Our fire crews need to put water on fires in tunnels, warehouses and yards that are too dangerous to enter.
We want a battery-driven, radio-controlled wheeled robot that carries a motorised water monitor and is fed by hoses.

1. Volume is 30 a year. The builder is a small sheet-metal and machine shop, and no moulds or press dies will be bought.
2. Size: at most 1,700 mm long, 1,550 mm wide, and 1,500 mm high at any nozzle angle.
3. Mass: at most 500 kg ready to work. It must also bear 2,000 N of extra equipment above the deck.
4. Driving: 18 km/h on level ground, and 2.5 hours of mixed work on a charge. It climbs a 20° slope in short spells and holds on it, fully loaded.
5. Rough ground: 150 mm of clearance. With one wheel on a 250 mm block, all four stay down.
6. It turns on the spot, and drags two charged 2.5 inch hoses, 30 m of each.
7. Water: 1,200 L/min at 7 bar at the nozzle, from an 8 bar supply. It throws 40 m, and changes from jet to fog by radio.
8. Aim: 90° to each side, and from 10° below level to 80° above. If power fails, a hand can turn it.
9. Two hoses with 2.5 inch NH couplings arrive from behind. One may burst, or be coupled with water on, while the other runs.
10. A button on the robot, a button on the transmitter and loss of radio each stop it: at rest within 3 s, water shut within 15 s.
11. A dead robot can be rolled, or dragged from the rear at 3,500 N with its wheels locked.
12. Hull and control boxes are IP65. No water may stay in the monitor to freeze.
13. The monitor's foot fits our 4 inch ANSI 150 stands (eight M16 on 190.5 mm). Wheels carry 24 x 10-8 tyres on five M12 studs on 114.3 mm.

## Design

**1. What the work puts on the machine**

- I estimate 360 kg ready to work. With 2,000 N of equipment that is 564 kg, so running gear is sized for 590 kg.
- Recoil: 20 kg/s × 37.4 m/s (7 bar) = 750 N. I use 800 N.
- Hoses: 60 m × 3.7 kg/m × 9.81 × 0.6 friction = 1,300 N.
- A 20° slope at 590 kg: 5,790 N × sin 20° = 1,980 N.

**2. Four wheels down, and a steady jet**

Independent springs lose. One wheel on a 250 mm block warps the wheel plane by 62 mm at each wheel, so no spring may be stiffer than 1,450 N / 62 mm = 23 N/mm. Recoil (800 N × 1.08 m) would then pitch the robot about 2.6°, or 1.8 m at 40 m range.

Instead, each side's two wheels sit on a rigid pod that rocks on a pivot 500 mm above ground. A bar across the rear, linked to both pods, gives the hull their mean pitch. Rubber buffers stop each pod at 9° with its tail up and at 9.7° with its tail down. The pods can differ by 18.7°, which lifts one wheel by 910 × sin 18.7° = 290 mm. At 12° their ridges would come within 2 mm of the nozzle's rim.

**3. Turning on the spot**

With a grip of 0.7 at 590 kg, a spot turn takes 0.7 × 5,790 N × 0.455 m / 1.132 m × 0.305 m = 497 N m a side.

Four hub motors lose: when one wheel is unloaded, its neighbour must give nearly all of that alone. One 3 kW motor a side, with chains to both wheels, puts the torque where the grip is.

- Ratio: a 10:1 planetary reducer and 15:33 sprockets make 22:1. At 3,500 rpm the wheels turn at 159 rpm, or 18 km/h.
- Torque: 170 N m rated and 550 N m peak a side. Peak motor torque puts 27 × 10 = 270 N m on a reducer good for 300.
- Chain: if one wheel takes all 550 N m, the pull is 550 / 0.0835 m = 6.6 kN. A 10B chain breaks at about 22 kN.
- The chains run in oil in a cast case. A screw sets an acetal shoe over each, to limit its slack.

**4. Hanging a pod on one pivot**

A hollow 60 mm steel shaft turns in two bronze bushes. A 3 g bump puts 8.7 kN at the wheels, 187 mm outside the outer bush: 1,620 N m / 17,000 mm³ = 95 MPa.

The 8 mm pod plate needs a 15 mm doubler to carry moments from chain case to pivot. The plate's stress is estimated at 140 MPa in that bump, still to be tested. The shaft's 40 mm bore passes the pod's cables.

**5. Batteries and hull**

Four 12 V 105 Ah lead batteries give 5.0 kWh, a mean of 2.0 kW over 2.5 hours at best. Lithium would save some 80 kg, but the mass limit doesn't need it, and that weight is worth 550 N of pull at 0.7 grip.

The hull is welded 5052 sheet, with 5 mm sides and a 3 mm floor. Ribs carry the monitor's frame. Foam gaskets squeezed against spacers close the deck and rear lid.

**6. The jet through both axes**

A nozzle only 60 mm beside the pan axis would load it with 800 × 0.06 = 48 N m. So the waterway rises, loops down on the right and comes back to the middle, where the jet's line crosses both pan and tilt axes. Recoil then turns neither.

The nozzle must also pass over the pods at 10° down. On a neck 160 mm shorter its rim would sweep round at 776 mm, while the ridge of a rocked pod stands at 917 mm. So a neck 310 mm long lifts the rim to 936 mm, which clears the ridge by 19 mm. A buffer squeezed by 6 mm takes 8 mm of that. The stop button on the right pod's nose then stands higher, at 937 mm with the buffer unsqueezed, but just outside the rim's sweep: it clears the rim by 14 mm, or by 6 mm with the buffer so squeezed.

| Axis | Needs | Has |
|---|---|---|
| Pan | 13 N m: allow 20 kg, 0.2 m off axis, on a 20° side slope; plus seal friction | 40 N m |
| Tilt | 25 N m: allow 10 kg at 0.25 m; plus seal friction | 65 N m |
| Main valve | 16 N m: 3.3 kN × 0.1 × 48 mm | 60 N m |

Both swivels use the same spindle, bronze wheel and 50:1 worm. At 43% efficiency the worm's friction angle is about 6°, above its lead angle of 4.8°, so it holds itself at rest and there is no brake. If tests show that it creeps as the jet shakes it, the gear motors need brakes. Water thrust of 4.0 kN (8 bar on 80 mm) goes into two rows of thirty 8 mm balls.

**7. Two hoses that may fail**

Each inlet has a hand ball valve, a two-clapper check valve that shuts a slack line by itself, and a strainer with 3 mm slots. A motorised ball valve of 64 mm bore shuts the flow in 90° / 8°/s = 11 s, slowly enough to spare the hoses: NFPA 1901 asks at least 3 s of large valves.

**8. Jet to fog**

A linear actuator slides a sleeve back 30 mm over the nozzle. A spring-loaded baffle opens with the flow and so evens out the pressure.

**9. Stopping, cables and recovery**

- The transmitter's stop button, the robot's two (on the right pod's nose and the left pod's tail, wired in series) and 0.5 s of radio silence each open one two-channel relay, with no controller board between. The wheels ramp down at 0.3 g, then power drops and spring brakes close.
- Two cables loop from deck sockets, one to the main valve and one to the turning monitor; the second is long enough for both ends of pan. They unplug at the deck.
- Brakes have latching hand releases under the pod lids. A switch on each keeps both drives off while it is latched.
- Tow ropes go round the 36 mm post that carries the rear bar: with the rope against one bracket, the post's 22 mm pin there bears 3,500 N × 14 mm / 1,034 mm³ = 47 MPa.

**Making, at 30 a year**

- Skins, hull and plates: laser cut and folded, so no dies. Large folded skins must be deburred by hand.
- Frame and rails: sawn stock, welded or riveted.
- Water bodies and chain cases: A356 sand castings, with 1.5° of draft. The water bodies each need one core.
- Shafts, spindles and nozzle: turned. Rims: spun.
- Bumper and control boxes: sintered PA12.
- Bought: motors, reducers, brakes, controllers, gear motors, valve actuator, chains, tyres, batteries, check valves and radio.

**Assembly and service**

1. Weld, bore and coat the hull; rivet on its front; press in the bushes.
2. Build each pod on its plate: axles, drive, chains, case, skins. Slide its pivot shaft into the bushes and lock the nut through a belly hatch.
3. Fit wheels, electrics and batteries, then deck, frame and rear bar. Level the deck with the link rods.
4. Build the valve on its plate. Weld the waterway, press in its races, fill the balls, and fit worms and nozzle.
5. Pressure test and drain.

A pod comes off with deck and monitor in place.

**Check against the brief**

1. Volume, no moulds or dies: met. The castings need patterns and core boxes, and the rims a spinning former.
2. Size: met, 1,520 × 1,398 mm, and 1,490 mm high with the nozzle 80° up.
3. Mass: to be tested. The estimate is 360 kg, but castings, plates and cables may bring it nearer 410 kg. Then 2,000 N makes 614 kg, and equipment must stay under 180 kg. The brief's 204 kg need running gear proven for 614 kg; a spot turn then takes 517 N m. Frame and ribs have yet to be worked out for the 2,000 N in a bump.
4. Speed: not shown. The ratio gives 18.3 km/h on unloaded tyres, and 18 needs a rolling radius of 300 mm under load; if it measures less, the motors must turn faster. Slope: partly missed. Brakes hold 2,300 N against 1,980 N. At 614 kg, a jet aimed uphill makes that 2,060 + 800 = 2,860 N and the robot rolls back. Each motor needs a brake of 2,860 N × 0.305 m / 44 = 20 N m or more, in place of 16. How hard it may grip has yet to be worked out from the loaded robot's centre of mass, as it mustn't tip the robot if power fails at speed. Climbing takes 2,060 N plus rolling drag, within the peak of 3,600 N but more than the rated 1,115 N, so only short spells. Run time: to be tested, once the mean draw is worked out against what lead gives in 2.5 hours, which is less than 5.0 kWh.
5. Clearance: met, 180 mm at the pod plates' feet. Block: met, 290 mm.
6. Spot turn and hoses: each within peak torque, above rated; heating to be tested. Dry tarmac with more grip may stall a fully loaded turn: to be tested there, and if it stalls, the robot needs stronger drives.
7. Flow, throw and fog: to be tested. Everything between supply and nozzle may lose only 8 − 7 = 1 bar at 1,200 L/min; that loss must first be worked out, and the inlets widened if it is more.
8. Aim: angles met; clearance over the pods in a bump not yet shown. At 10° down the nozzle clears a rocked pod's ridge by 19 mm and its stop button by 14 mm, at any pan, while the buffers are unsqueezed. A 6 mm squeeze leaves 11 and 6 mm; the squeeze in a loaded bump has yet to be worked out, and may call for stiffer buffers. Hand knobs: on both axes, their force to be tested.
9. Hoses: met in layout; clappers to be tested.
10. Stop: 0.5 + 1.7 = 2.2 s, and water in 12 s; to be tested. The robot has a button at each end, as one on the right pod's nose alone would be out of reach from the rear.
11. Dragging: not yet shown. The post's 47 MPa are low even for mild steel, which yields at 235, but brackets, their screws and the 3 mm rear wall must still be calculated for 3,500 N at one bracket. Rolling: possible with both brakes latched off; the push, which turns gears and motors too, is to be tested.
12. IP65: to be tested. The pods only shed spray, so each unit in them is sealed. Freezing: partly missed. Automatic valves drain the valve body and the waterway's loop, but the riser empties only when the main valve is opened, and a little water stays in the loop's lowest bend and round the balls of the inlet valves. Four drains have yet to be worked out: one right at the main valve's seat, which must pass through body and neck between seals; one straight down from that bend, where the casting's parting leaves no room for a plain boss; and one under each inlet's ball, whose boss must blend into the round chamber.
13. Interfaces: met, with eight 19 mm holes for M16 on 190.5 mm, and 8 inch rims on five M12 studs on 114.3 mm.

Other trade-offs: changing batteries means lifting off monitor, frame and deck. The lifting brackets carry only frame and monitor. Crews will hook the whole robot there, so brackets, frame, its screws and the ribs that hold these must be sized for it. There is no heat shield, so a safe distance from flames must be found by test.

**Rolls back, and hangs by too little**

Three changes aren't in the model that follows, and hold up its release: stronger brakes, lifting brackets and a frame that bear the whole robot, and drains at the main valve's seat, at the loop's lowest bend and under the inlets' balls.

design.py (build123d, millimetres) builds the pieces and their assembly, and ends with product, the parts list, where each made piece names the folder of its shop programs. Its other words: bodies: what moves as one, the first standing still; joins: how the copies of a body hold; joints: a tree, each at 0 in the pose drawn; stops: copies that meet at the end of a range; loops: pins that close a linkage; couples: gears, screws, belts and cables; rolls: how it runs on the floor; springs: their two ends; cables: drawn only; order: each copy with the way it comes from, and how far; show: about six seconds of the product at work; along: threaded on before the wire is fixed; carries: the load of its use; yearly: how many are made in a year; spec: the ratings, loads, sizes and flows of such a product; drives: what moves each axis; tools: tool points with their payload. Part 1 of 6:

FILE: design.py
"""Firefighting robot: a skid-steered carrier with two rocking drive pods, and a motorised water monitor on its deck."""

from collections import defaultdict
from contextlib import contextmanager
from math import acos, atan, atan2, cos, degrees, dist, hypot, pi, radians, sin, sqrt, tan

from build123d import *


# The front is toward -y, the robot's left toward +x. Hull and pods are measured from the pivot axis.
PIVOT_Z = 500
ROCK_UP, ROCK_DOWN = 9, 9.7  # how far a pod's tail rises and falls

# Fasteners and seals. Screws in tapped holes go in with thread-locker, which also seals those that enter a chain case.
PITCH = {4: 0.7, 5: 0.8, 6: 1, 8: 1.25, 10: 1.5, 12: 1.75, 16: 2}
CLEAR = {4: 4.5, 5: 5.5, 6: 6.6, 8: 9, 10: 11, 12: 13.5, 16: 18}
SKIN_CLEAR, SKIN_PILOT, RIVET_HOLE, GLAND_HOLE = 5.5, 3.8, 5.2, 12.5
CLINCH_HOLE = {6: 8.7, 8: 10.5}
GROOVE = {2: (1.6, 2.8), 3: (2.4, 4.2)}  # depth and width for an O-ring's cord
GASKET, GASKET_GAP = 2, 1.6  # as cut, and as squeezed
FOAM, FOAM_GAP, FOAM_SPACER, FOAM_HOLE = 6, 4, 12, 11.6  # as cut, as squeezed, the spacer that limits it and the hole that grips this
BEARING_GRIP = 0.01  # a k5 journal or an N7 seat
PIN_GRIP, RING_GRIP = 0.02, 0.07  # press fits of a dowel and of a large ring
EASE, EASE_L = 1.6, 0.8 / tan(radians(30))  # a seal's bore is so much wider where screws enter it, and narrows by a 30 degree lead-in
STEM_LEAD = 20  # degrees of the lead-in for the thin O-rings of the valves' stems and trunnion, ISO 3601-2
STEM_LEAD_L = EASE / 2 / tan(radians(STEM_LEAD))
DRAFT, BLEND = 1.5, 5  # of castings

# Hull
HULL_X, HULL_Y, FLOOR_Z, DECK_Z, RIM_Z = 357, 671, -153, 102, 119
SIDE_T, HULL_T = 5, 3
DECK_FOAM, DECK_GAP, DECK_SPACER = 3, 2, 10  # the deck's gasket as cut and as squeezed, and its spacers
INSIDE_X, UNDER_DECK, ON_FLOOR = HULL_X - SIDE_T, DECK_Z - HULL_T - DECK_GAP, FLOOR_Z + HULL_T
LEDGE_Z, STEP_Y, DECK_END = 45, 585, 200
RAIL, RAIL_GAUGE = 25, 15  # angle 25 x 25 x 3, and its line of holes from the heel
RAIL_X = INSIDE_X - RAIL
FRONT_RIVETS_X = [78 * k for k in range(-4, 5)]
POST_RIVETS_Z = [-100, -25, 50]
SIDE_RIVETS_Y = [-640 + 115 * k for k in range(8)]
RIBS = [(-531.5, -1), (-185, 1), (75, -1), (178, 1)]  # place, and the way the flange points
RIB_FLANGE, RIB_ROWS, RIB_SCREW_X = 42, (14, 22), 300
RIB_SLOT, RIB_SLOT_Z, RIB_WINDOW, RIB_WINDOW_Z = (110, 26), 69, 130, -45  # cable ways
DRAIN_HOLE, DRAIN_HOLES_X, DRAIN_HOLES_Y = 8, 343, (-590, -356, -55, 126, 620)  # two one-way drains in each bay
HATCH, HATCH_AT, HATCH_LAP = (120, 170), (210, -45), 20  # under each pivot's locknut
DECK_FRONT_X, DECK_SIDE_Y, DECK_CORNER = (-280, -95, 95, 280), (-605, -470), 20
DECK_SOCKETS, DECK_PLUG_H, SOCKET_HOLE = [(275, 110), (-275, -110)], 32, 20.3
LID_T, LID_LIP = 2, 18
LID_FRONT, LID_REAR, LATCH_Y = 203, 594, 474
SILL, LID_GASKET_W, LID_SCREW_ROWS = 25, 20, (6, 2, 4)  # the screws of the lid's front, middle and rear
LATCH_SPACER, LATCH_SEAL = 24, 15
BLANK_AT, BLANK_PITCH = (176, 46), 44
BATTERY = (307, 169, 214)  # group 27, 12 V 105 Ah
BAY_Y, BAY_L = (RIBS[0][0] + RIBS[1][0]) / 2, RIBS[1][0] - RIBS[0][0]
BATTERY_X, BATTERY_Y, TERMINAL = BATTERY[0] / 2 + 0.1, [BAY_Y + k * (BATTERY[1] + 0.1) / 2 for k in (-1, 1)], (120, 55)
CLAMP_BAR, BATTERY_PAD, BATTERY_POST = 20, (300, 20), (20, 16)
CLAMP_Z = ON_FLOOR + BATTERY[2] + FOAM_GAP + CLAMP_BAR / 2
VENTS_Y, VENT_Z, VENT_L = [*BATTERY_Y, -130], ON_FLOOR + BATTERY[2] - 10, 26  # one for each battery's gas, and one by which the hull breathes
TRAY_X, TRAY_Y, TRAY_L, TRAY_H = 300, 400, 280, 60
TRAY_UNITS = {  # x, y, screw pitch and case
    "Contactor": (110, 90, 84, (60, 66, 70)),
    "Safety relay": (-40, 90, 146, (130, 60, 60)),
    "Fuse holder": (230, -70, 110, (90, 40, 30)),
    "Fuse block": (235, 110, 60, (44, 40, 30)),
    "Branch fuses": (-20, 0, 86, (70, 36, 30)),
    "Converter": (10, -90, 170, (150, 100, 45)),
    "CAN hub": (-195, -115, 166, (150, 40, 28)),
    "Return bar": (190, -125, 120, (104, 30, 20)),
}
TRAY_PORTS = {  # pitch, diameter and rows of the sockets or booted studs on each case
    "Contactor": (30, 22, ("load", "supply")),
    "Safety relay": (24, 14, ("stop", "right", "valve in", "monitor in", "supply"), ("board", "valve", "left", "monitor", "contactor")),
    "Branch fuses": (16, 12, ("supply", "valve", "monitor", "relay")),
    "Fuse holder": (60, 22, ("supply", "load")),
    "Converter": (30, 16, ("hub", "fuses", "plus", "minus")),
    "CAN hub": (20, 14, ("radio", "right", "valve", "board", "left", "monitor", "supply")),
    "Return bar": (20, 18, ("converter", "right", "battery", "left", "charger")),
}
TRAY_BOX, VEHICLE_SPARE = (-190, 60), 2  # the vehicle controller, and how many of its cable entries are plugged
ISOLATOR_AT, ISOLATOR_PITCH, GUARD_X, GUARD_PITCH, GUARD_H = (170, -50), 56, 52, 154, 52
CHARGER_AT, CHARGER_PITCH, CHARGER_D = (170, 12), 48, 26

# Monitor frame
TUBE, TUBE_T = 30, 3
FRAME_SLEEVE_D, FRAME_VENT = 16, 4
FRAME_X, FRAME_Y, BEARER_X, FRAME_BOLTS_X = 330, (-405, 165), 185, ((150, 203), (150,))
GUSSET_L, PLATE_SLOT, PLATE_SLOT_AT = 66, (40, 14), (135, -285)
FRAME_LONG = FRAME_Y[1] - FRAME_Y[0] - TUBE
FRAME_MID = sum(FRAME_Y) / 2
BEARER_BOLTS_Y = [y + way * RIB_ROWS[1] for y, way in RIBS[1:3]]
PLATE_X, PLATE_Y, PLATE_T, PLATE_CORNER = 225, (-335, 190), 12, 55
LIFT_Y, LIFT_HALF, LIFT_H, LIFT_T = -102, 185, 78, 4

# Pod pivots and differential linkage
PIVOT_D, PIVOT_BORE, PIVOT_THREAD, PIVOT_FLANGE, PIVOT_PCD = 60, 40, 55, 12, 94
BUSH_OD, BUSH_L, BUSH_FLANGE, END_FLOAT = 68, 40, 5, 0.2
PIVOT_SEAL, PIVOT_GREASE, POST_GREASE = 72, 20, 13  # the O-ring on a bush's flange, and the grease grooves from the flanges
GREASE_WAY, GREASE_GROOVE = 3, (0.6, 4)
BOSS_IN, BOSS_OUT = 77, 47  # from the hull's inner face
BOSS_D, BOSS_SPIGOT, BOSS_TIP, WELD_PLAY = 90, 84, 80, 0.5  # outside the hull, through its side and through the stay
STAY_X, STAY_TOP, BACKING_T = 284, 60, 8
BAR_Y, BAR_Z, BAR_T, BAR_X, BAR_END, BAR_MID = 712, 52, 30, 402, 36, 68
STRAP_T, STRAP_SCREWS_X = 3, (-350, -195, -55, 55, 195, 350)
POST_D, POST_PIN, POST_BUSH = 36, 22, 27
BAR_FLOAT = 0.5  # the crossbar's end play, of which the coats of strap and washer take 0.16
TOW = 3500  # newtons that drag the robot with its brakes closed
BRACKET_T, BRACKET_Z, BRACKET_BOLT_X, BRACKET_FOOT = 28, (-145, 16), 50, 12
LINK_X, LINK_AT, SPACER_L, ROD_BALL_W, ROD_END_L = 384, (83, 165), 12, 16, 50
SPACER_BORE, ROD_THREAD, ROD_ENGAGED = 12.2, 30, 20
LINK_END = (BAR_Y, BAR_Z + BAR_T + SPACER_L + ROD_BALL_W / 2)
LINK_L = dist(LINK_AT, LINK_END)
LINK_PLATE_T, LINK_BOLTS = 12, [(-110, 190), (110, 190), (0, 145)]
BUFFER_D, BUFFER_H, BUFFER_X, BUFFER_ALONG = 40, 20, 385, 230  # the last along the chain case's top
STOP_BLOCK, STOP_BOLTS = (40, 60, 48), (15, 45)

# Pods: x from the inboard face of the pod plate
POD_X, POD_W, POD_PLATE_T, SKIN_T = 416, 274, 8, 2
SKIN_W = POD_W - POD_PLATE_T - SKIN_T
SKIN_X = POD_PLATE_T + SKIN_W / 2
RIDGE, SHOULDER, CHIN = (497, 338), (695, 252), (695, 95)
APEX, KNEE, HIP, KEEL = (460, 166), (262, 93), (132, -100), (132, -230)
TAB, TAB_GAUGE, RELIEF = 24, 14, 2.5
NOSE_LINE = [CHIN, SHOULDER, RIDGE]
NOSE_TABS = [(30, 138, (44, 122)), (19, 205, (35, 110, 185))]  # from, to, and the screws along each face
LIP_Y = CHIN[0] - SKIN_T
LINER_LINE = [KEEL, HIP, KNEE, APEX, (LIP_Y, CHIN[1]), (LIP_Y, CHIN[1] + 26)]
LINER_TABS = [(30, 116, (45, 102)), (14, 218, (110, 200)), (14, 197, (30, 180)), (14, 205, (30, 180))]
LIP_SCREWS_X, KEEL_SCREWS_X, KEEL_SCREWS_Y = (-110, 0, 110), (-90, 90), (-80, 80)
ROOF_SCREWS_Y = [65 + 130 * k for k in range(-4, 4)]
POD_LID, POD_LID_X, POD_LID_Y, POD_HATCH = (230, 370), -4, 200, (146, 330)
POD_LID_BOLTS, POD_LID_KNOB = [(88, -122), (88, 122)], (-99, 0)
NOSE_COVER, NOSE_HATCH, NOSE_COVER_AT = (170, 194), (126, 150), 110
NOSE_COVER_SCREWS = [(x, y) for x in (-74, 0, 74) for y in (-86, 0, 86) if x or y]
SIDE_COVER = [(92, -185), (92, -72), (240, 112), (300, 135), (300, 310)]
SIDE_HATCH = [(70, -163), (70, -64), (228, 131), (278, 151), (278, 288)]
SIDE_COVER_SCREWS = [(81, -174), (81, -68), (160, 29), (289, 143), (289, 299), (95, 299)]
BREATHER_AT = (480, 288)
STOP_AT, RADIO_AT, RADIO_PITCH = (-55, 442), (57, 428), 64
RADIO_PORTS = {"bus": (0, -11), "stop": (0, 11)}  # under the receiver
RIDGE_SCREWS_X, RIDGE_LAP = (-90, 0, 90), 10
SPARE_HOLES = [(51, 267), (-15, 282), (-53, 245), (-127, 261), (-346, 244), (-407, 244)]  # in the pod plate, for other equipment; screws blank them
POD_PLATE_FOOT = [(98, -252), (418, -320), (529, -320), (596, -234), (596, -35)]
POD_POCKETS = [[(300, -40), (560, -40), (560, 90), (460, 120), (300, 60)], [(418, 205), (650, 160), (650, 228), (485, 298), (418, 298)]]  # at both ends
POD_BAY_POCKET, POCKET_DEPTH, POCKET_R = [(-334, 160), (-145, 160), (-145, 298), (-334, 298)], 5, 15
DOUBLER_LINE, DOUBLER_T, DOUBLER_FOOT = [(68, -192), (104, -192), (104, -100), (115, -50), (40, 62)], 15, (86, -175)  # and the screw in each leg
CONTROLLER_AT, CONTROLLER_PITCH, CONTROLLER = (330, 244), 45, (140, 90, 56)
CONTROLLER_INPUTS = {"enable": (-35, 14), "bus": (-18, 14), "plus": (4, 22), "minus": (30, 22)}  # height and diameter of the sockets on its end
CONTROLLER_OUTPUTS = {"motor": (-40, -2, 28), "brake": (-5, 23, 14), "encoder": (20, 3, 14), "release": (45, 23, 14)}  # and on its face
INPUT_Z, SOCKET_L = 32, 10
PIVOT_WAYS = {"plus": (7, 0, 10), "minus": (-7, 0, 10), "bus": (5, -12, 6), "enable": (-5, -12, 6), "stop": (5, 12, 5), "radio": (-5, 12, 5)}  # place and size of each cable in the pivot

# Wheel drive
AXLE_AT, DRIVE_Z, WHEEL_X = (455, -195), -145, 150  # 82 links go round with 0.8 to spare; the tyres clear the pod plate by 14
CASE_LINE = [(100, -236), (420, -304), (521, -304), (580, -228), (580, -150), (521, -84), (100, -70)]
CASE_DEPTH, CASE_WALL, CASE_BOSS, CASE_BOSS_L = 54, 6, 19, 21
CASE_LIP, CASE_LIP_T, CASE_GAUGE, CASE_SPOT = 9, 8, 6.5, (38, 2)  # the rim's lip, which feeds the bosses, the screws' line outside the wall, and the room milled for the shafts' ends
CASE_SCREWS_ALONG = [(45,), (35, 120, 205, 290), (48,), (22, 82), (55,), (55,), (55, 135, 326), (5, 65)]  # each side of the outline, from the bottom's middle to the top's
CASE_PLUGS, PLUG_BOSS, PLUG_THREAD = [(561, -203), (528, -274)], 16, 8  # level and drain
PLUG_SPOT = (18, 1)  # the milled seat of each plug's seal
CHAIN_PITCH, CHAIN_HALF, CHAIN_ROWS, DRIVE_TEETH, WHEEL_TEETH, REDUCER_RATIO = 15.875, 7.4, (-12.5, -35.5), 15, 33, 10
CHAIN_W = 19.6  # ISO 606 10B-1 over its riveted pins
JACK_Y, JACK_Z, JACK_L, JACK_PAD = 260, -63, 60, (30, 46)  # the screws that tension the chains
SHOE_AT, SHOE_PIN, SHOE_EYE, SHOE_W = (150, -90), 8, 16, 46
SHOE_R, SHOE_SOLE, SHOE_BACK, SHOE_PAD, PAD_SHANK = 120, 60, 2, (18, 3), (8, 6)
SEAT_D, JOURNAL_D, COLLAR_D, NUT_D = 32, 35, 42, 24
AXLE_END, SPROCKET_X, BEARING_X, HUB_FACE, HUB_END, AXLE_TIP = -47.5, (-44, -4), (2, 85), 158, 166, 185
BEARING_OD, BEARING_W, SEAL_D, SEAL_X = 72, 17, 50, 105  # 6207 bearings, 50 x 72 x 8 seal
HUB_X = BEARING_X[1] + BEARING_W
KEY_W, KEY_H, KEY_SEAT, KEYWAY_R, KEY_L, HUB_KEY_X = 10, 8, 5, 19.3, 50, 133  # DIN 6885
KEY_SEATS_X = (SPROCKET_X[1] + (KEY_W - KEY_L) / 2, HUB_KEY_X)
CLIP_ROOT, CLIP_T = 30.3, 1.5  # DIN 471
HOUSING_SPIGOT, HOUSING_FLANGE, HOUSING_L, HOUSING_PCD = 82, 14, 106, 108
REDUCER_SPIGOT, REDUCER_PCD, REDUCER_L, MOTOR_PITCH, MOTOR_L, BRAKE_D, BRAKE_PCD, BRAKE_L = 80, 112, 90, 128, 110, 136, 120, 38
RELEASE_Z, RELEASE_L, RELEASE_SWING = 26, 390, 10  # the brake's hand release
RELEASE_SWITCH, SWITCH_ANGLE = (26, 16, 12), 120
STUD_PCD, HUB_D, HUB_T, HUB_PILOT = 114.3, 140, 12, 60
RIM_T, BEAD_R, BEAD_X, RIM_R, RIM_BEND = 4, 101, 105, 118, 8  # 8 inch rim
BEAD_SEAT, WELL_R, WELL_SLOPE = 28, 90, 19
BEAD_GRIP, NUT_ROOM = 1.2, 18
RIM_SPLIT = HUB_FACE + RIM_T - WHEEL_X
TYRE_R, RIB_H, RIB_COUNT, RIB_SWEEP = 305, 10, 28, 11
TYRE_SIDE = [(118, 105), (150, 117), (195, 125), (240, 119), (272, 92), (290, 48)]  # radius and half width

# Monitor: valve and inlets
PAN_Y = -30
BASE_Z = PIVOT_Z + DECK_Z + TUBE + PLATE_T + GASKET_GAP
BASE_D, BASE_T, BASE_PCD, BASE_HOLE = 229, 22, 190.5, 19  # 4 inch ANSI 150 flange
BODY_D, BODY_H, PORT_Z, PLENUM_D, THROAT_D = 140, 176, 113, 124, 100
PAD_X, PAD, PAD_SCREWS, PORT_D = 80, (90, 124), (25, 51), 62
STEM_FACE, STEM_BOSS, TRUNNION_FACE, TRUNNION_BOSS, STEM_D = 80, 84, 78, 56, 20
ACTUATOR_SCREWS, ACTUATOR_SOCKET, TRUNNION_PITCH = [(-24, -22), (24, -22)], (-38, -52, 30), 36
WAY = 64  # clear bore of the waterway
WATER_BAR, RECOIL = 8, 800  # and newtons, at 1,200 L/min
MAIN_BALL, TANG, SEAT_OD, SEAT_BACK, SEAT_TRAVEL = 96, 12, 84, 40, 0.2
SEAT_ROOM = 2.55  # for the 3 mm cord that presses a seat
NECK_FLANGE, NECK_PCD = 10, 122
INLET_FLANGE, INLET_BEND, INLET_OD, CHAMBER_OD, INLET_END = 10, 45, 76, 108, 190
INLET_X = INLET_FLANGE + INLET_BEND
GATE_Y, GATE_BALL, GATE_BORE, GATE_SEAT_BACK, GATE_STEM, GATE_TANG = 120, 80, 52, 36, 14, 8
BONNET_Z, BONNET_D, BONNET_H, BONNET_PCD = 62, 62, 28, 44
LEVER_L, LEVER_W, LEVER_T, LEVER_FLATS = 62, 21, 14, 10
SWIVEL_L, SWIVEL_D, SWIVEL_PIN_Y, SWIVEL_SEAL_Y = 48, 98, 178, 164
INLET_EASED, BRANCH_EASED, HOSE_RACE_D, HOSE_RACE_Y, HOSE_BALLS = 19, 15, 76, 201, 28
HOSE_THREAD, HOSE_PITCH, HOSE_RECESS = 77.9, 3.387, 82  # 2.5 inch NH
HOSE_FEMALE, HOSE_MINOR = 78.5, 74.3  # 2.5 inch NH, female: pitch diameter 76.3 for a hose's 75.74 at most
CHECK_D, CHECK_BORE, CHECK_SEAT, CHECK_END, CHECK_GRIP = 64, 58, 189, 194, 0.05  # the check valve in each inlet
CLAPPER_T, CLAPPER_X, CLAPPER_SWING = 2, 2.5, 85
STRAINER_D, STRAINER_T, STRAINER_WIRE, STRAINER_SLOT = 68, 2, 1.2, 3  # finer than the 3.5 that the baffle opens
BRANCH_END, BRANCH_OD, BRANCH_ID, BRANCH_COLLAR, BRANCH_BORE, BRANCH_SPIGOT = 165, 58, 44, 72, 50, 28

# Monitor: swivels, measured from the face of the gear chamber
PAN_Z, PAN_SKIRT, TILT_Y, TILT_Z, TILT_X, ELEVATION = 1084, 62, -230, 1082, -64, 28
PAN_RANGE, ELEVATIONS = 90, (-10, 80)
SWIVEL_OD, CHAMBER_D, CHAMBER_H, SWIVEL_H = 124, 108, 36, 72
SPINDLE_D, SPINDLE_TOP, SOCKET_D, SOCKET_DEPTH, TAIL_Z = 80, 69, 107, 32, -16
TAIL_SEAL, TAIL_PINS, DIMPLE, DIMPLE_DEPTH, DUST_SEAL_Z, WATER_SEAL_Z = 5, 16, 8.2, 3, 7, 65
TAIL_D, SOCKET_EASED = SPINDLE_D + EASE, 21.5
# Two rows of polyamide-imide balls in hard-anodised races: thrust and recoil put 350 N on the worst ball, 210 MPa where the races bear 440.
RACE_D, RACE_ROWS, RACE_BALL, RACE_BALLS, PLUG_R = 82, {180: 42.5, 270: 53.5}, 8, 30, 65.5  # each row's plug, and its height
RACE_R, RACE_PLAY, RACE_GAP, RACE_DEPTH, RACE_CHANNEL = 0.52 * RACE_BALL, 0.04, 0.4, RACE_BALL / 2 + 0.3, 1.2
RACE_SHIFT = (RACE_R - RACE_BALL / 2 - RACE_PLAY) / sqrt(2)
RACE_FLANK = [(0, sqrt(RACE_R**2 - RACE_SHIFT**2) - RACE_SHIFT), (sqrt(RACE_R**2 - (RACE_CHANNEL / 2 + RACE_SHIFT) ** 2) - RACE_SHIFT, RACE_CHANNEL / 2)]
RACE_OD, RACE_TOP, RACE_Z, FEED_HOLE, GREASE_HOLE = 98, 60, sum(RACE_ROWS.values()) / 2, 8.8, 2
PLUG_BOSS_D, RING_GROOVE = 21, (0.8, 1.5)
NIPPLE_AT = (-26, -60)
WHEEL_BORE, WHEEL_KEY = 82, (14, 5, 3, 2.3)  # DIN 6885: length, width, and depth in shaft and hub
MODULE, WORM_TEETH, WORM_PD, WORM_Z, WHEEL_W, WORM_HALF, BACKLASH = 2, 50, 24, 26, 14, 20, 0.2
WORM_X = (MODULE * WORM_TEETH + WORM_PD) / 2
WORM_LEAD, LEAD_ANGLE = pi * MODULE, degrees(atan(MODULE / WORM_PD))
BARREL_D, BARREL_HALF, BARREL_BORE, CAP_PCD, CAP_SPIGOT, CAP_T = 50, 66, 32, 41, 4, 6
WORM_BEARING_W, WORM_END, SHAFT_D, SHAFT_FLAT = 10, 84, 10, 4
WORM_FLAT, WORM_SEAL = BARREL_HALF + CAP_T + 1, (18, 4)  # where the flats begin; a 10 x 18 x 4 lip seal
GEARHEAD_T, GEARHEAD_OFFSET, GEARHEAD_SWING = 30, 66, 15
WORM_SLOPE = 90 - ELEVATION - 7 * 360 / WORM_TEETH
KNOB_TUBE_L, KNOB_D, KNOB_L, KNOB_SOCKET = 175, 70, 56, 11
PIPE_OD, PIPE_ID, ARCH_Z, RISER_BEND, RISER_END = 92, 78, 1244, 64, 80
SEAM_D, SEAM_FLAT, SEAM_L, SEAM_PLAY, SEAM_ROOT, SEAM_BEVEL = 84, 1.5, 3, 0.1, 85, 30  # the spigot, its flat and the bevel at each weld
RETURN_TOP_BEND, RETURN_LOW_BEND, DRAIN_X, DRAIN_FACE, DRAIN_D = 104, 49, -156, 56, 32
RETURN_X = SWIVEL_H - TILT_X + RETURN_LOW_BEND
RISER_Z = PAN_Z + SWIVEL_H
RETURN_L = hypot(TILT_Y - PAN_Y, ARCH_Z - TILT_Z)
HANDLE_Z, HANDLE_D, HANDLE_L, HANDLE_POST, GRIP_L = 1347, 16, 230, 22, 106
LAMP_HOLES_Z = (1324, 1308)  # in the handle's post, for a lamp; screws blank them
SHELF_PAD_X, SHELF_PAD_Z, SHELF_PITCH = 62, 1202, 28

# Nozzle, measured along the jet from the tilt axis
ELBOW_R, ELBOW_OD = 48, 80
STREAM_OD, MOUNT_Z, MOUNT_T, TUBE_END, SPIDER_T, SPIDER_D = 88, 212, 6, 252, 8, 73
SPIDER_WASHER, SPIDER_GAP = 6, 5  # as cut, and as squeezed
SPIDER_Z = TUBE_END + SPIDER_GAP
MOUTH_Z, MOUTH_CONE, NOZZLE_D, NOZZLE_SEAL_Z = 350, 60, 92, 322  # the cone spreads the fog over 120 degrees
SLEEVE_Z, SLEEVE_D, STROKE = (268, 385), 120, 30
BARREL_OD, GUIDE_RING, GUIDES_Z = 91.5, (88.9, 6.3), (274, 342)  # the sleeve rides on two PTFE rings: their bore and width
BUMPER_Z, BUMPER_D, FOG_TEETH, BUMPER_RIBS = (322, 400), 158, 36, 18
BAFFLE_Z, BAFFLE_D, BAFFLE_GAP, BAFFLE_LIFT, SPRING_Z, NOZZLE_STEM = 318, 78, 1.5, 2.5, (332, 388), 16
SPRING_OD, SPRING_WIRE, SPRING_COILS, SPRING_FREE = 44, 8, 3.5, 62.5  # 220 N/mm: 5 bar at 550 L/min, 7 at 1,200, 7.7 at 1,500
ROD_R, ROD_ANGLE, LUG_T, LUG_PCD, LUG_SPREAD, MOUNT_SCREWS = 90, -22, 8, 106, 20, [(26, 0), (0, 34)]

# Controller box and its board
BOX, BOX_WALL, BOX_FLOOR, BOX_LID_T, BOX_AT, BOX_SLOPE = (124, 168, 70), 3, 8, 8, (148, -86, 1193), 18
BOX_POSTS, BOX_FEET = (108, 152), [(-30, -20), (30, -20), (-30, 50), (30, 50)]
BOX_FOAM, BOX_FOAM_GAP, BOX_STOP_D = 3, 2, 6.5
BOX_GLANDS = [(x, -62) for x in (-36, -12, 12, 36)]
BOX_VENT, KEYPAD_SLOT = (22, -BOX[1] / 2, 46), (18, 8)  # the slot passes the keypad's five-way JST XH plug
BOARD, BOARD_T, BOARD_Y, BOARD_Z = (110, 104), 1.6, 12, 20
TERMINAL_Y, TERMINAL_X, PLUG_Y, ENCODER_X, KEYPAD_X, CAN_AT = -46, (-36, -15, 14, 38), 45, (-36, -17, 13), 34, (46, 26)  # the board's terminals and plugs
BOARD_HOLES = [(x, y) for x in (-50, 0, 50) for y in (-47, 47)]

UP, DOWN = (Align.CENTER, Align.CENTER, Align.MIN), (Align.CENTER, Align.CENTER, Align.MAX)
X, Y, Z = Vector(1, 0, 0), Vector(0, 1, 0), Vector(0, 0, 1)


# ---------------------------------------------------------------- places and features


def at(point, way=Z, x=None):
    """A place whose z points the given way."""
    return Location(Plane(origin=point, x_dir=x, z_dir=way))


def polar(r, angle):
    return r * cos(radians(angle)), r * sin(radians(angle))


def circle_of(count, pcd, start=0, centre=(0, 0)):
    return [(centre[0] + x, centre[1] + y) for x, y in (polar(pcd / 2, start + 360 * k / count) for k in range(count))]


def corners(w, h, centre=(0, 0)):
    return [(centre[0] + i * w / 2, centre[1] + j * h / 2) for i in (-1, 1) for j in (-1, 1)]


def both_ends(points):
    """Points of one half, followed by their mirror images: a closed outline if they run along an edge."""
    return [*points, *((-u, v) for u, v in reversed(points))]


def moved_by(points, datum):
    return [(u - datum[0], v - datum[1]) for u, v in points]


def on(z, points, way=Z):
    return [at((x, y, z), way) for x, y in points]


def radial(r, z, angles):
    return [at((*polar(r, a), z), (*polar(1, a), 0)) for a in angles]


def along(a, b, s, inset=0):
    """The point s from a toward b, and inset to the left."""
    u, v = ((q - p) / dist(a, b) for p, q in zip(a, b))
    return a[0] + s * u - inset * v, a[1] + s * v + inset * u


def parallel(points, t, closed=False):
    """The line that runs t to the left of the points."""
    out = []
    for k, p in enumerate(points):
        before, after = points[k - 1], points[(k + 1) % len(points)]
        sides = [(before, p)] * (closed or k > 0) + [(p, after)] * (closed or k < len(points) - 1)
        m, n = (Vector(along(a, b, 0, 1)) - Vector(a) for a, b in (sides[0], sides[-1]))
        q = Vector(p) + (m + n) * (t / (1 + m.dot(n)))
        out.append((q.X, q.Y))
    return out


def outline(points, radii=0):
    """A face inside the points. A third number is the radius of the arc that arrives there; radii round the corners."""
    with BuildSketch() as sketch:
        with BuildLine():
            for a, b in zip(points, [*points[1:], points[0]]):
                RadiusArc(a[:2], b[:2], b[2]) if len(b) > 2 else Line(a[:2], b[:2])
        make_face()
        for point, r in zip(points, radii if isinstance(radii, list) else [radii] * len(points)):
            if r:
                fillet(sketch.vertices().sort_by_distance((*point[:2], 0))[0], r)
    return sketch.sketch


def folded(line, t, r=None):
    """The section of a bent sheet that lies to the left of the line, with inside radius r."""
    r = r or t
    left = [(b[0] - a[0]) * (c[1] - b[1]) > (b[1] - a[1]) * (c[0] - b[0]) for a, b, c in zip(line, line[1:], line[2:])]
    near, far = [0, *(r + t * k for k in left), 0], [0, *(r + t * (not k) for k in left), 0]
    return outline([*line, *parallel(line, t)[::-1]], near + far[::-1])


def turned(steps, edge=0.5):
    """The half section of a round piece from (diameter, z), anticlockwise, with its square outside edges chamfered."""
    points, out = [(s[0] / 2, *s[1:]) for s in steps], []
    for a, b, c in zip([points[-1], *points], points, [*points[1:], points[0]]):
        p, q = Vector(b[:2]) - Vector(a[:2]), Vector(c[:2]) - Vector(b[:2])
        square = len(b) == len(c) == 2 and abs(p.dot(q)) < 1e-6 and p.cross(q).Z > 0
        if edge and square and b[0] > 0 and min(p.length, q.length) > 2.5 * edge:
            out += [along(b, a[:2], edge), along(b, c, edge)]
        else:
            out.append(b)
    return Plane.XZ * outline(out)


def ring(inner, outer, z0, z1, edge=0):
    return turned([(inner, z0), (outer, z0), (outer, z1), (inner, z1)], edge)


def bore(places, d, depth):
    with Locations(*places):
        Cylinder(d / 2, depth, align=DOWN, mode=Mode.SUBTRACT)


def blind_hole(places, steps):
    """Holes of (diameter, depth) steps that end in the drill's point."""
    side = [p for (d, z), (_, top) in zip(steps, [(0, 0), *steps]) for p in ((d, -top), (d, -z))]
    section = turned([(0, 0), *side, (0, side[-1][1] - 0.3 * side[-1][0])][::-1], 0)
    tool = Solid.revolve(section.face(), 360, Axis.Z)
    with Locations(*places):
        add(tool, mode=Mode.SUBTRACT)


def tap(places, m, depth):
    blind_hole(places, [(m, depth), (m - PITCH[m], depth + 2 * PITCH[m])])


def seal_groove(d, z, cord=3, inside=False):
    """The groove for an O-ring that seals on diameter d."""
    depth, width = GROOVE[cord]
    inner, outer = (d - 2, d + 2 * depth) if inside else (d - 2 * depth, d + 2)
    revolve(ring(inner, outer, z - width / 2, z + width / 2), mode=Mode.SUBTRACT)


def lead_in(place, d, length=EASE_L):
    with Locations(place):
        Cone(d / 2, (d + EASE) / 2, length, align=DOWN, mode=Mode.SUBTRACT)


def seal_bore(mouth, d, depth, eased=0):
    """A bore that an O-ring is pushed into; over the eased depth the ring passes the screws' holes untouched."""
    bore([mouth], d, depth)
    if eased:
        bore([mouth], d + EASE, eased)
        lead_in(mouth, d + EASE)
    lead_in(mouth * Pos(0, 0, -eased), d)


def ball_race(side, d, z):
    """Half of a four-point race on the circle d, in a shaft (-1) or a bore (1): two arcs that hug the balls, and a grease channel between them."""
    (_, rim), (depth, half), turn = *RACE_FLANK, -side * RACE_R
    points = [(0, -rim), (depth, -half, turn), (RACE_DEPTH, -half), (RACE_DEPTH, half), (depth, half), (0, rim, turn)]
    revolve(Plane.XZ * outline([(d / 2 + side * r, z + h, *arc) for r, h, *arc in points]), mode=Mode.SUBTRACT)


def flats(across, z0, z1, sides=(-1, 1)):
    with Locations(*[(s * (across / 2 + 15), 0, z0) for s in sides]):
        Box(30, 80, z1 - z0, align=UP, mode=Mode.SUBTRACT)


def key_seat(floor, z, length=KEY_L, width=KEY_W, sides=(1,)):
    with BuildSketch() as slot:
        SlotOverall(length, width)
    for s in sides:
        extrude(Plane((s * floor, 0, z), Z, s * X) * slot.sketch, KEY_H, mode=Mode.SUBTRACT)


def keyway(z0, z1, sides=(-1, 1), reach=KEYWAY_R, width=KEY_W):
    with Locations(*[(s * reach / 2, 0, z0) for s in sides]):
        Box(reach, width, z1 - z0, align=UP, mode=Mode.SUBTRACT)


def rounded(w, h, r, centre=(0, 0)):
    a, b, c, d = corners(w, h, centre)
    return outline([a, c, d, b], r)


def plate(shape, t, *holes):
    """Flat stock of thickness t, with holes given as (diameter, centres)."""
    extrude(shape, t, dir=Z)
    for d, centres in holes:
        bore(on(t, centres), d, t)


def tab_screws(line, tabs):
    return [along(a, b, s, TAB_GAUGE) for a, b, tab in zip(line, line[1:], tabs) for s in tab[2]]


def side_tabs(line, tabs, sides=(-1, 1)):
    """Folds a tab with relief slots and pilot holes in from the edges of each face of a pod skin."""
    root = 2 * SKIN_T + RELIEF
    for side in sides:
        for a, b, (start, end, _) in zip(line, line[1:], tabs):
            middle, inward = along(a, b, (start + end) / 2), Vector(0, *along(a, b, 0, 1)) - Vector(0, *a)
            edge = Plane((side * SKIN_W / 2, *middle), -side * X, (-side * X).cross(inward))
            extrude(edge * outline([(-1, -1), (root, -1), (root, SKIN_T + 1), (-1, SKIN_T + 1)]), (end - start) / 2 + RELIEF, both=True, mode=Mode.SUBTRACT)
            extrude(edge * folded([(0, TAB), (0, 0), (root, 0)], SKIN_T), (end - start) / 2, both=True)
        bore([at((side * SKIN_W / 2, *p), side * X) for p in tab_screws(line, tabs)], SKIN_PILOT, SKIN_T)


def pipe(points, radii, d, plane=Plane.XZ):
    """A round solid of diameter d along a flat line with bent corners."""
    with BuildLine() as path:
        start = points[0]
        for a, b, c, r in zip(points, points[1:], points[2:], radii):
            enter, leave = along(b, a, r), along(b, c, r)
            if dist(start, enter) > 1e-6:
                Line(start, enter)
            TangentArc(enter, leave, tangent=Vector(b) - Vector(a))
            start = leave
        if dist(start, points[-1]) > 1e-6:
            Line(start, points[-1])
    mouth = Plane((*points[0], 0), Z, Vector(points[1]) - Vector(points[0]))
    return plane * Solid.sweep(Face(Wire.make_circle(d / 2, mouth)), path.wire())


def drafted(shape, half, plane):
    """A cast pad that tapers both ways from the parting plane."""
    for way in (1, -1):
        extrude(plane * shape, way * half, taper=DRAFT)


def roots(part):
    """The inside corners of a casting."""
    faces = defaultdict(list)
    for face in part.faces():
        for edge in face.edges():
            faces[edge].append(face.normal_at(edge @ 0.5))
    sharp = [(edge, (n[0] - n[1]).normalized() * 0.3) for edge, n in faces.items() if len(n) == 2 and n[0].get_angle(n[1]) > 25]
    return ShapeList(edge for edge, side in sharp if part.is_inside(edge @ 0.5 + side) and part.is_inside(edge @ 0.5 - side))


def cast_boss(place, d, length):
    """A cast boss of diameter d at its face, widening below it."""
    with Locations(place):
        Cone(d / 2 + length * tan(radians(DRAFT)), d / 2, length, align=DOWN)


# ---------------------------------------------------------------- hull

SIDE_RIVET_Z = UNDER_DECK - HULL_T + RAIL_GAUGE
RAIL_RIVETS_Z = (ON_FLOOR + RAIL_GAUGE, UNDER_DECK - RAIL_GAUGE)
FRONT_RIVETS = [(x, z) for x in FRONT_RIVETS_X for z in RAIL_RIVETS_Z] + [(s * (INSIDE_X - RAIL_GAUGE), z) for s in (-1, 1) for z in POST_RIVETS_Z]
BEHIND_FRONT = HULL_T - HULL_Y
DECK_SCREWS = [(x, BEHIND_FRONT + RAIL_GAUGE) for x in DECK_FRONT_X] + both_ends([(INSIDE_X - RAIL_GAUGE, y) for y in DECK_SIDE_Y] + [(RIB_SCREW_X, y + way * RIB_ROWS[0]) for y, way in RIBS[::3]])
FRAME_BOLTS = [both_ends([(x, y) for x in xs]) for xs, y in zip(FRAME_BOLTS_X, FRAME_Y)]
BEARER_BOLTS = both_ends([(BEARER_X, y) for y in BEARER_BOLTS_Y])
SILL_Y = (RIBS[3][0] + RIB_FLANGE, STEP_Y - HULL_T)
SEAL_W, SEAL_L, SEAL_Y = 2 * INSIDE_X - SILL, SILL_Y[1] - SILL_Y[0] - SILL, sum(SILL_Y) / 2  # the middle line of the sill
LID_SCREWS = [(SEAL_W * (k / (count - 1) - 0.5), SEAL_Y + row * SEAL_L / 2) for row, count in zip((-1, 0, 1), LID_SCREW_ROWS) for k in range(count)]
LATCH_RAIL_Z = UNDER_DECK - HULL_T
LATCH_GAP = UNDER_DECK + FOAM_GAP - LATCH_RAIL_Z
BRACKET_BOLTS = both_ends([(BRACKET_BOLT_X, z + BRACKET_T / 2) for z in BRACKET_Z])
GUARD_SCREWS = corners(2 * GUARD_X, GUARD_PITCH, ISOLATOR_AT)
ISOLATOR_SCREWS = corners(ISOLATOR_PITCH, ISOLATOR_PITCH, ISOLATOR_AT)
CHARGER_SCREWS = circle_of(2, CHARGER_PITCH, 0, CHARGER_AT)
TRAY_SCREWS = {name: circle_of(2, pitch, 0, (x, y)) for name, (x, y, pitch, _) in TRAY_UNITS.items()}
DRAIN_HOLES, VENTS = both_ends([(DRAIN_HOLES_X, y) for y in DRAIN_HOLES_Y]), [(y, VENT_Z) for y in VENTS_Y]
HATCHES, HATCH_COVER = both_ends([HATCH_AT]), [size + 2 * HATCH_LAP for size in HATCH]
HATCH_SCREWS = [(i * (HATCH[0] + HATCH_LAP) / 2, j * (HATCH[1] + HATCH_LAP) / 6) for i in (-1, 0, 1) for j in (-3, -1, 1, 3) if i or abs(j) == 3]


def over_case(end, height):
    """The (y, z) at a height over the chain case, when a pod's rear (1) or front (-1) has risen to its stop."""
    y, z = along(CASE_LINE[-1], CASE_LINE[-2], BUFFER_ALONG, height)
    return polar(hypot(y, z), degrees(atan2(z, end * y)) + (ROCK_UP if end > 0 else -ROCK_DOWN))


STOP_SCREWS = [over_case(end, BUFFER_H + height) for end in (1, -1) for height in STOP_BOLTS]


def make_hull_side():
    edge = [(-HULL_Y, FLOOR_Z), (HULL_Y, FLOOR_Z), (HULL_Y, LEDGE_Z), (STEP_Y, LEDGE_Z), (STEP_Y, UNDER_DECK), (DECK_END, UNDER_DECK), (DECK_END, RIM_Z), (-HULL_Y, RIM_Z)]
    with BuildPart() as side:
        plate(outline(edge, [2, 4, 4, 3, 0, 3, 4, 12]), SIDE_T, (BOSS_SPIGOT + WELD_PLAY, [(0, 0)]), (CLEAR[8], STOP_SCREWS), (GLAND_HOLE, VENTS), (RIVET_HOLE, [(y, SIDE_RIVET_Z) for y in SIDE_RIVETS_Y]))
    return side.part


def make_hull_floor():
    """Floor, rear wall, ledge and step in one sheet."""
    line = [(BEHIND_FRONT, FLOOR_Z), (HULL_Y, FLOOR_Z), (HULL_Y, LEDGE_Z), (STEP_Y, LEDGE_Z), (STEP_Y, UNDER_DECK)]
    with BuildPart() as floor:
        extrude(Plane.YZ * folded(line, HULL_T), INSIDE_X, both=True)
        for d, centres in ((CLEAR[8], BRACKET_BOLTS), (SKIN_PILOT, GUARD_SCREWS + ISOLATOR_SCREWS + CHARGER_SCREWS), (54, [ISOLATOR_AT]), (CHARGER_D + 1, [CHARGER_AT])):
            bore([at((x, HULL_Y, z), Y) for x, z in centres], d, HULL_T)
        bore(on(ON_FLOOR, DRAIN_HOLES), DRAIN_HOLE, HULL_T)
        for x, y in HATCHES:
            extrude(Plane.XY.offset(FLOOR_Z) * rounded(*HATCH, 12, (x, y)), HULL_T, mode=Mode.SUBTRACT)
            bore(on(ON_FLOOR, moved_by(HATCH_SCREWS, (-x, -y))), SKIN_PILOT, HULL_T)
    return floor.part


def make_belly_hatch():
    """Gives a hook spanner the way to a pivot's locknut: the pod is drawn off, and its chain case opened, with deck and monitor in place"""
    with BuildPart() as hatch:
        plate(rounded(*HATCH_COVER, 10), HULL_T, (SKIN_CLEAR, HATCH_SCREWS))
    return hatch.part


def make_hatch_gasket():
    with BuildPart() as gasket:
        plate(rounded(*HATCH_COVER, 10), GASKET, (SKIN_CLEAR, HATCH_SCREWS))
        extrude(rounded(*HATCH, 12), GASKET, mode=Mode.SUBTRACT)
    return gasket.part


def make_hull_front():
    """It is riveted wet, on polyurethane sealant."""
    with BuildPart() as front:
        edge = [(INSIDE_X, FLOOR_Z), (INSIDE_X, UNDER_DECK)]
        plate(outline(both_ends(edge)), HULL_T, (RIVET_HOLE, FRONT_RIVETS), (SKIN_PILOT, corners(BLANK_PITCH, BLANK_PITCH, BLANK_AT)), (26, [BLANK_AT]))
    return front.part


def make_blanking_plate():
    """Closes the spare cable entry in the front, on sealant."""
    with BuildPart() as blank:
        plate(rounded(BLANK_PITCH + 16, BLANK_PITCH + 16, 4), SKIN_T, (SKIN_CLEAR, corners(BLANK_PITCH, BLANK_PITCH)))
    return blank.part


def make_hull_rib():
    with BuildPart() as rib:
        extrude(Plane.YZ * folded([(RIB_FLANGE, UNDER_DECK), (0, UNDER_DECK), (0, ON_FLOOR)], HULL_T), INSIDE_X, both=True)
        with Locations(*[(s * INSIDE_X, 0, UNDER_DECK) for s in (-1, 1)]):
            Box(2 * RAIL + 2, 3 * RIB_FLANGE, 30, mode=Mode.SUBTRACT)  # room for the side rails
        for d, centres in ((RIB_WINDOW, both_ends([(BATTERY_X, RIB_WINDOW_Z)])), (CLEAR[8], both_ends([(BATTERY_X, CLAMP_Z)]))):
            bore([at((x, 0, z), -Y) for x, z in centres], d, HULL_T)
        with BuildSketch(Plane((0, 0, RIB_SLOT_Z), X, Y)):
            SlotOverall(*RIB_SLOT)
        extrude(amount=HULL_T, mode=Mode.SUBTRACT)
        bore(on(UNDER_DECK, both_ends([(RIB_SCREW_X, RIB_ROWS[0])])), SKIN_PILOT, HULL_T)
        bore(on(UNDER_DECK, both_ends([(BEARER_X, RIB_ROWS[1])])), CLINCH_HOLE[8], HULL_T)
    return rib.part


def make_pivot_stay():
    """Holds the inner end of a pivot housing, so that the hull's side isn't bent; its corners let water by"""
    front, rear = RIBS[1][0] + HULL_T, RIBS[2][0] - HULL_T
    edge = [(front, ON_FLOOR + 12), (front + 12, ON_FLOOR), (rear - 12, ON_FLOOR), (rear, ON_FLOOR + 12), (rear, STAY_TOP), (-STAY_TOP, STAY_TOP), (front, 0)]
    with BuildPart() as stay:
        plate(outline(edge, 2), SIDE_T, (BOSS_TIP + WELD_PLAY, [(0, 0)]))
    return stay.part


def rail(z0, z1, in_x=(), in_y=()):
    """A length of angle along z with its heel on the axis; holes are (diameter, z) in the leg along x or along y."""
    with BuildPart() as angle:
        extrude(Plane.XY.offset(z0) * outline([(0, 0), (RAIL, 0), (RAIL, HULL_T), (HULL_T, HULL_T), (HULL_T, RAIL), (0, RAIL)]), z1 - z0)
        for d, z in in_x:
            bore([at((RAIL_GAUGE, 0, z), -Y)], d, HULL_T)
        for d, z in in_y:
            bore([at((0, RAIL_GAUGE, z), -X)], d, HULL_T)
    return angle.part


def make_front_rail():
    return rail(-RAIL_X, RAIL_X, [(RIVET_HOLE, x) for x in FRONT_RIVETS_X], [(SKIN_PILOT, x) for x in DECK_FRONT_X])


def make_corner_post():
    middle = POST_RIVETS_Z[1]
    half = UNDER_DECK - HULL_T - middle
    return rail(-half, half, [(RIVET_HOLE, z - middle) for z in POST_RIVETS_Z])


def make_side_rail(hand):
    ends = sorted(-hand * y for y in (BEHIND_FRONT, DECK_END))
    return rail(*ends, [(RIVET_HOLE, -hand * y) for y in SIDE_RIVETS_Y], [(SKIN_PILOT, -hand * y) for y in DECK_SIDE_Y])


def make_latch_rail():
    return rail(-INSIDE_X, INSIDE_X, [(CLINCH_HOLE[8], 0)])


def make_lid_sill():
    """The rear lid's seat, welded tight to rib, sides and step. Its ears close the rib's notches, and the side rails butt on them with sealant"""
    front, rear = SILL_Y
    with BuildPart() as sill:
        plate(outline(both_ends([(INSIDE_X, rear), (INSIDE_X, DECK_END), (RAIL_X - 1, DECK_END), (RAIL_X - 1, front)])), HULL_T, (CLINCH_HOLE[6], LID_SCREWS))
        extrude(rounded(SEAL_W - SILL, SEAL_L - SILL, 10, (0, SEAL_Y)), HULL_T, mode=Mode.SUBTRACT)
    return sill.part


def make_battery_stop():
    return rail(20 - BAY_L / 2, BAY_L / 2 - 20)


def make_deck():
    with BuildPart() as deck:
        edge = [(INSIDE_X - HULL_T - 3.5, y) for y in (-HULL_Y, DECK_END)]
        plate(outline(both_ends(edge), [DECK_CORNER, 2, 2, DECK_CORNER]), HULL_T, (SKIN_CLEAR, DECK_SCREWS), (CLEAR[8], BEARER_BOLTS), (CLINCH_HOLE[8], FRAME_BOLTS[0] + FRAME_BOLTS[1]), (SOCKET_HOLE, DECK_SOCKETS))
    return deck.part


def make_deck_gasket():
    """Lies on rails and ribs, grips the spacers, and ends on the sill. Behind it the rib's flange is a gutter to both sides"""
    edges = [BEHIND_FRONT + RAIL, *(y + way * reach for y, way in RIBS for reach in (2 * HULL_T, RIB_FLANGE)[::way])]
    with BuildPart() as gasket:
        edge = both_ends([(INSIDE_X - HULL_T, y) for y in (-HULL_Y, DECK_END + 1)])
        plate(outline(edge, [DECK_CORNER, 2, 2, DECK_CORNER]), DECK_FOAM, (DECK_SPACER - 0.4, DECK_SCREWS), (2 * DECK_SPACER - 0.4, BEARER_BOLTS))
        for front, rear in zip(edges[::2], edges[1::2]):
            extrude(rounded(2 * RAIL_X, rear - front, 8, (0, (front + rear) / 2)), DECK_FOAM, mode=Mode.SUBTRACT)
    return gasket.part


def make_rear_lid():
    """Lips hang over the hull's sides and step; the origin lies under the latch."""
    half, front, rear = HULL_X + LID_T + 1, LID_FRONT - LATCH_Y, LID_REAR - LATCH_Y
    with BuildPart() as lid:
        sides = [(half, LID_T - LID_LIP), (half, LID_T), (-half, LID_T), (-half, LID_T - LID_LIP)]
        extrude(Plane.XZ.offset(-front) * folded(sides, LID_T), rear - front - 8, dir=Y)
        extrude(Plane.YZ * folded([(rear, LID_T - LID_LIP), (rear, LID_T), (rear - 8, LID_T)], LID_T), half - 7, both=True)
        bore(on(LID_T, moved_by(LID_SCREWS, (0, LATCH_Y))), CLEAR[6], LID_T)
        bore(on(LID_T, [(0, 0)]), CLEAR[8], LID_T)
    return lid.part

def make_rear_lid_gasket():
    """Glued on the sill; it grips the spacers"""
    with BuildPart() as gasket:
        plate(rounded(SEAL_W + LID_GASKET_W, SEAL_L + LID_GASKET_W, 8), FOAM, (FOAM_HOLE, moved_by(LID_SCREWS, (0, SEAL_Y))))
        extrude(rounded(SEAL_W - LID_GASKET_W, SEAL_L - LID_GASKET_W, 12), FOAM, mode=Mode.SUBTRACT)
    return gasket.part


def make_battery_pad():
    with BuildPart() as pad:
        plate(rounded(*BATTERY_PAD, 3), FOAM)
    return pad.part


def make_battery_clamp():
    """A bar from rib to rib over two batteries: their 60 kg at 3 g stress it to 60 MPa"""
    with BuildPart() as clamp:
        Box(CLAMP_BAR, CLAMP_BAR, BAY_L)
        tap([at((0, 0, s * BAY_L / 2), s * Z) for s in (-1, 1)], 8, 20)
    return clamp.part


def make_electrics_tray():
    with BuildPart() as tray:
        extrude(Plane.XZ * folded([(TRAY_X, -TRAY_H), (TRAY_X, 0), (-TRAY_X, 0), (-TRAY_X, -TRAY_H)], HULL_T), TRAY_L / 2, both=True)
        feet = [(TRAY_BOX[0] + x, TRAY_BOX[1] + y) for x, y in BOX_FEET]
        bore(on(0, sum(TRAY_SCREWS.values(), feet)), SKIN_PILOT, HULL_T)
        extrude(rounded(BOX[0] - 20, 30, 6, (TRAY_BOX[0], TRAY_BOX[1] + BOX_GLANDS[0][1])), -HULL_T, mode=Mode.SUBTRACT)  # window for the glands
    return tray.part


def make_isolator_guard():
    foot = GUARD_PITCH / 2
    with BuildPart() as guard:
        line = [(-foot - 11, 0), (-foot + 17, 0), (-foot + 37, GUARD_H), (foot - 37, GUARD_H), (foot - 17, 0), (foot + 11, 0)]
        extrude(Plane.YZ * folded(line, HULL_T, 4), 11, both=True)
        bore(on(HULL_T, [(0, -foot), (0, foot)]), SKIN_CLEAR, HULL_T)
    return guard.part


# ---------------------------------------------------------------- monitor frame


def frame_tube(length, holes=(), vented=True):
    with BuildPart() as tube:
        Box(TUBE, TUBE, length)
        Box(TUBE - 2 * TUBE_T, TUBE - 2 * TUBE_T, length, mode=Mode.SUBTRACT)
        for z in holes:
            bore([at((0, TUBE / 2, z), Y)], FRAME_SLEEVE_D, TUBE)
        if vented:
            bore([at((0, -TUBE / 2, 0), -Y)], FRAME_VENT, TUBE_T)
    return tube.part


def make_frame_cross_tube(bolts):
    return frame_tube(2 * FRAME_X + TUBE, [x for x, _ in bolts], vented=False)


def make_frame_side_tube():
    return frame_tube(FRAME_LONG)


def make_frame_bearer():
    return frame_tube(FRAME_LONG, [y - FRAME_MID for y in BEARER_BOLTS_Y])


def make_frame_gusset():
    """Ties a bearer to the front tube; the origin lies where their middles cross."""
    bolts, half = [(x - BEARER_X, 0) for x in FRAME_BOLTS_X[0]], TUBE / 2 - 1
    left, right = bolts[0][0] - 18, bolts[1][0] + 18
    with BuildPart() as gusset:
        edge = [(left, -half), (right, -half), (right, half), (half, GUSSET_L), (-half, GUSSET_L), (left, half)]
        plate(outline(edge, 5), HULL_T, (CLEAR[8], bolts))
    return gusset.part


def make_frame_sleeve():
    """Keeps a screw from crushing its tube; tapped in, welded and dressed flush"""
    with BuildPart() as sleeve:
        revolve(ring(CLEAR[8], FRAME_SLEEVE_D, 0, TUBE))
    return sleeve.part


def make_lifting_bracket():
    """For lifting frame and monitor off the deck; not for the whole robot."""
    with BuildPart() as bracket:
        plate(outline(both_ends([(LIFT_HALF, 0), (LIFT_HALF, 8), (60, 30), (22, LIFT_H)]), [0, 4, 30, 14, 14, 30, 4, 0]), LIFT_T)
        extrude(outline(both_ends([(44, 16), (12, LIFT_H - 20)]), 6), LIFT_T, mode=Mode.SUBTRACT)
    return bracket.part


def make_monitor_plate():
    front, rear = (y - PAN_Y for y in PLATE_Y)
    edge = [(PLATE_X - PLATE_CORNER, front), (PLATE_X, front + PLATE_CORNER), (PLATE_X, rear - PLATE_CORNER), (PLATE_X - PLATE_CORNER, rear)]
    with BuildPart() as base:
        plate(outline(both_ends(edge), 6), PLATE_T, (CLEAR[16], circle_of(8, BASE_PCD)), (CLEAR[8], moved_by(BEARER_BOLTS + FRAME_BOLTS[1], (0, PAN_Y))))
        bore(on(PLATE_T, [(0, 0)]), 16, PLATE_T)  # for the valve body's drain
        with BuildSketch(), Locations(*moved_by([PLATE_SLOT_AT], (0, PAN_Y))):
            SlotOverall(*PLATE_SLOT)
        extrude(amount=PLATE_T, mode=Mode.SUBTRACT)
    return base.part


# ---------------------------------------------------------------- pivots and differential linkage

PIVOT_SHOULDER = INSIDE_X - BOSS_IN - BUSH_FLANGE - END_FLOAT - POD_X
PIVOT_END = PIVOT_SHOULDER - 15
PIVOT_NIPPLE = radial(BOSS_D / 2, BOSS_OUT - PIVOT_GREASE, [0])[0]
BAR_NIPPLE = at((0, BAR_END / 2 - BAR_MID, POST_GREASE), -Y)
POST_TOP = BAR_Z + BAR_T + BAR_FLOAT


def make_pivot_housing(stock=0):
    """Its shoulders are welded to the hull's side and the stay, and then it is bored. The nipple on top feeds the outer bush,
    and the inner one through the room between them"""
    d, lead, stay = BUSH_OD - 2 * stock, 1 + stock, STAY_X + SIDE_T - INSIDE_X
    outside = [(BOSS_TIP, -BOSS_IN), (BOSS_TIP, stay), (BOSS_SPIGOT, stay), (BOSS_SPIGOT, SIDE_T), (BOSS_D, SIDE_T), (BOSS_D, BOSS_OUT)]
    with BuildPart() as housing:
        revolve(turned([(d, lead - BOSS_IN), (BUSH_OD + 2, -BOSS_IN), *outside, (BUSH_OD + 2, BOSS_OUT), (d, BOSS_OUT - lead)], 0))
        bore([PIVOT_NIPPLE], 6, (BOSS_D - BUSH_OD) / 2 + 2)
    return housing.part


def flanged_bush(bore_d, outer, length, flange, grease):
    """The flange, given by its steps, stands on z = 0. Grease runs round the outside and through two holes to a groove inside."""
    depth, width = GREASE_GROOVE
    with BuildPart() as bush:
        revolve(turned([(bore_d, -length), (outer, -length), (outer, 0), *flange, (bore_d, flange[-1][1])]))
        for d in (bore_d, outer):
            revolve(ring(d - 2 * depth, d + 2 * depth, -grease - width / 2, -grease + width / 2), mode=Mode.SUBTRACT)
        bore(radial(outer / 2, -grease, (90, 270)), GREASE_WAY, (outer - bore_d) / 2 + 1)
    return bush.part


def make_pivot_bush():
    """The rebate of the outer one holds an O-ring against the shaft's flange, which keeps journal and thrust face dry"""
    rebate = BUSH_FLANGE - GROOVE[3][0]
    return flanged_bush(PIVOT_D, BUSH_OD + 0.07, BUSH_L, [(BOSS_TIP, 0), (BOSS_TIP, rebate), (PIVOT_SEAL, rebate), (PIVOT_SEAL, BUSH_FLANGE)], PIVOT_GREASE)


def make_pivot_shaft():
    """Hollow for the pod's cables; M55 x 2 for the KMK 11 locknut"""
    end, journal, flange = PIVOT_END, PIVOT_D - 0.1, PIVOT_PCD + 20
    with BuildPart() as shaft:
        outside = [(PIVOT_THREAD, end), (PIVOT_THREAD, PIVOT_SHOULDER), (journal, PIVOT_SHOULDER), (journal, -PIVOT_FLANGE), (flange, -PIVOT_FLANGE), (flange, 0), (journal, 0), (journal, POD_PLATE_T)]
        revolve(turned([(PIVOT_BORE, end), *outside, (PIVOT_BORE, POD_PLATE_T)], 0.8))
        revolve(ring(PIVOT_THREAD - 3, PIVOT_THREAD + 1, PIVOT_SHOULDER - 3.5, PIVOT_SHOULDER), mode=Mode.SUBTRACT)
        bore(on(0, circle_of(6, PIVOT_PCD)), 8, PIVOT_FLANGE)
    return shaft.part


def make_crossbar():
    half = BAR_END / 2
    with BuildPart() as bar:
        edge = [(BAR_X, half), (BAR_X, -half), (LINK_X - 40, -half), (70, half - BAR_MID)]
        plate(outline(both_ends(edge), [6, 10, 60, 60, 60, 60, 10, 6]), BAR_T, (POST_BUSH, [(0, 0)]), (12, both_ends([(LINK_X, 0)])))
        tap([at((x, half, BAR_T / 2), Y) for x in STRAP_SCREWS_X], 6, 12)
        tap([BAR_NIPPLE], 6, 8)
        bore([BAR_NIPPLE], GREASE_WAY, BAR_MID - half)
    return bar.part


def make_crossbar_strap():
    """The steel face that takes the rub of the hoses."""
    with BuildPart() as strap:
        plate(rounded(2 * BAR_X - 16, BAR_T, 3), STRAP_T, (CLEAR[6], [(x, 0) for x in STRAP_SCREWS_X]))
    return strap.part
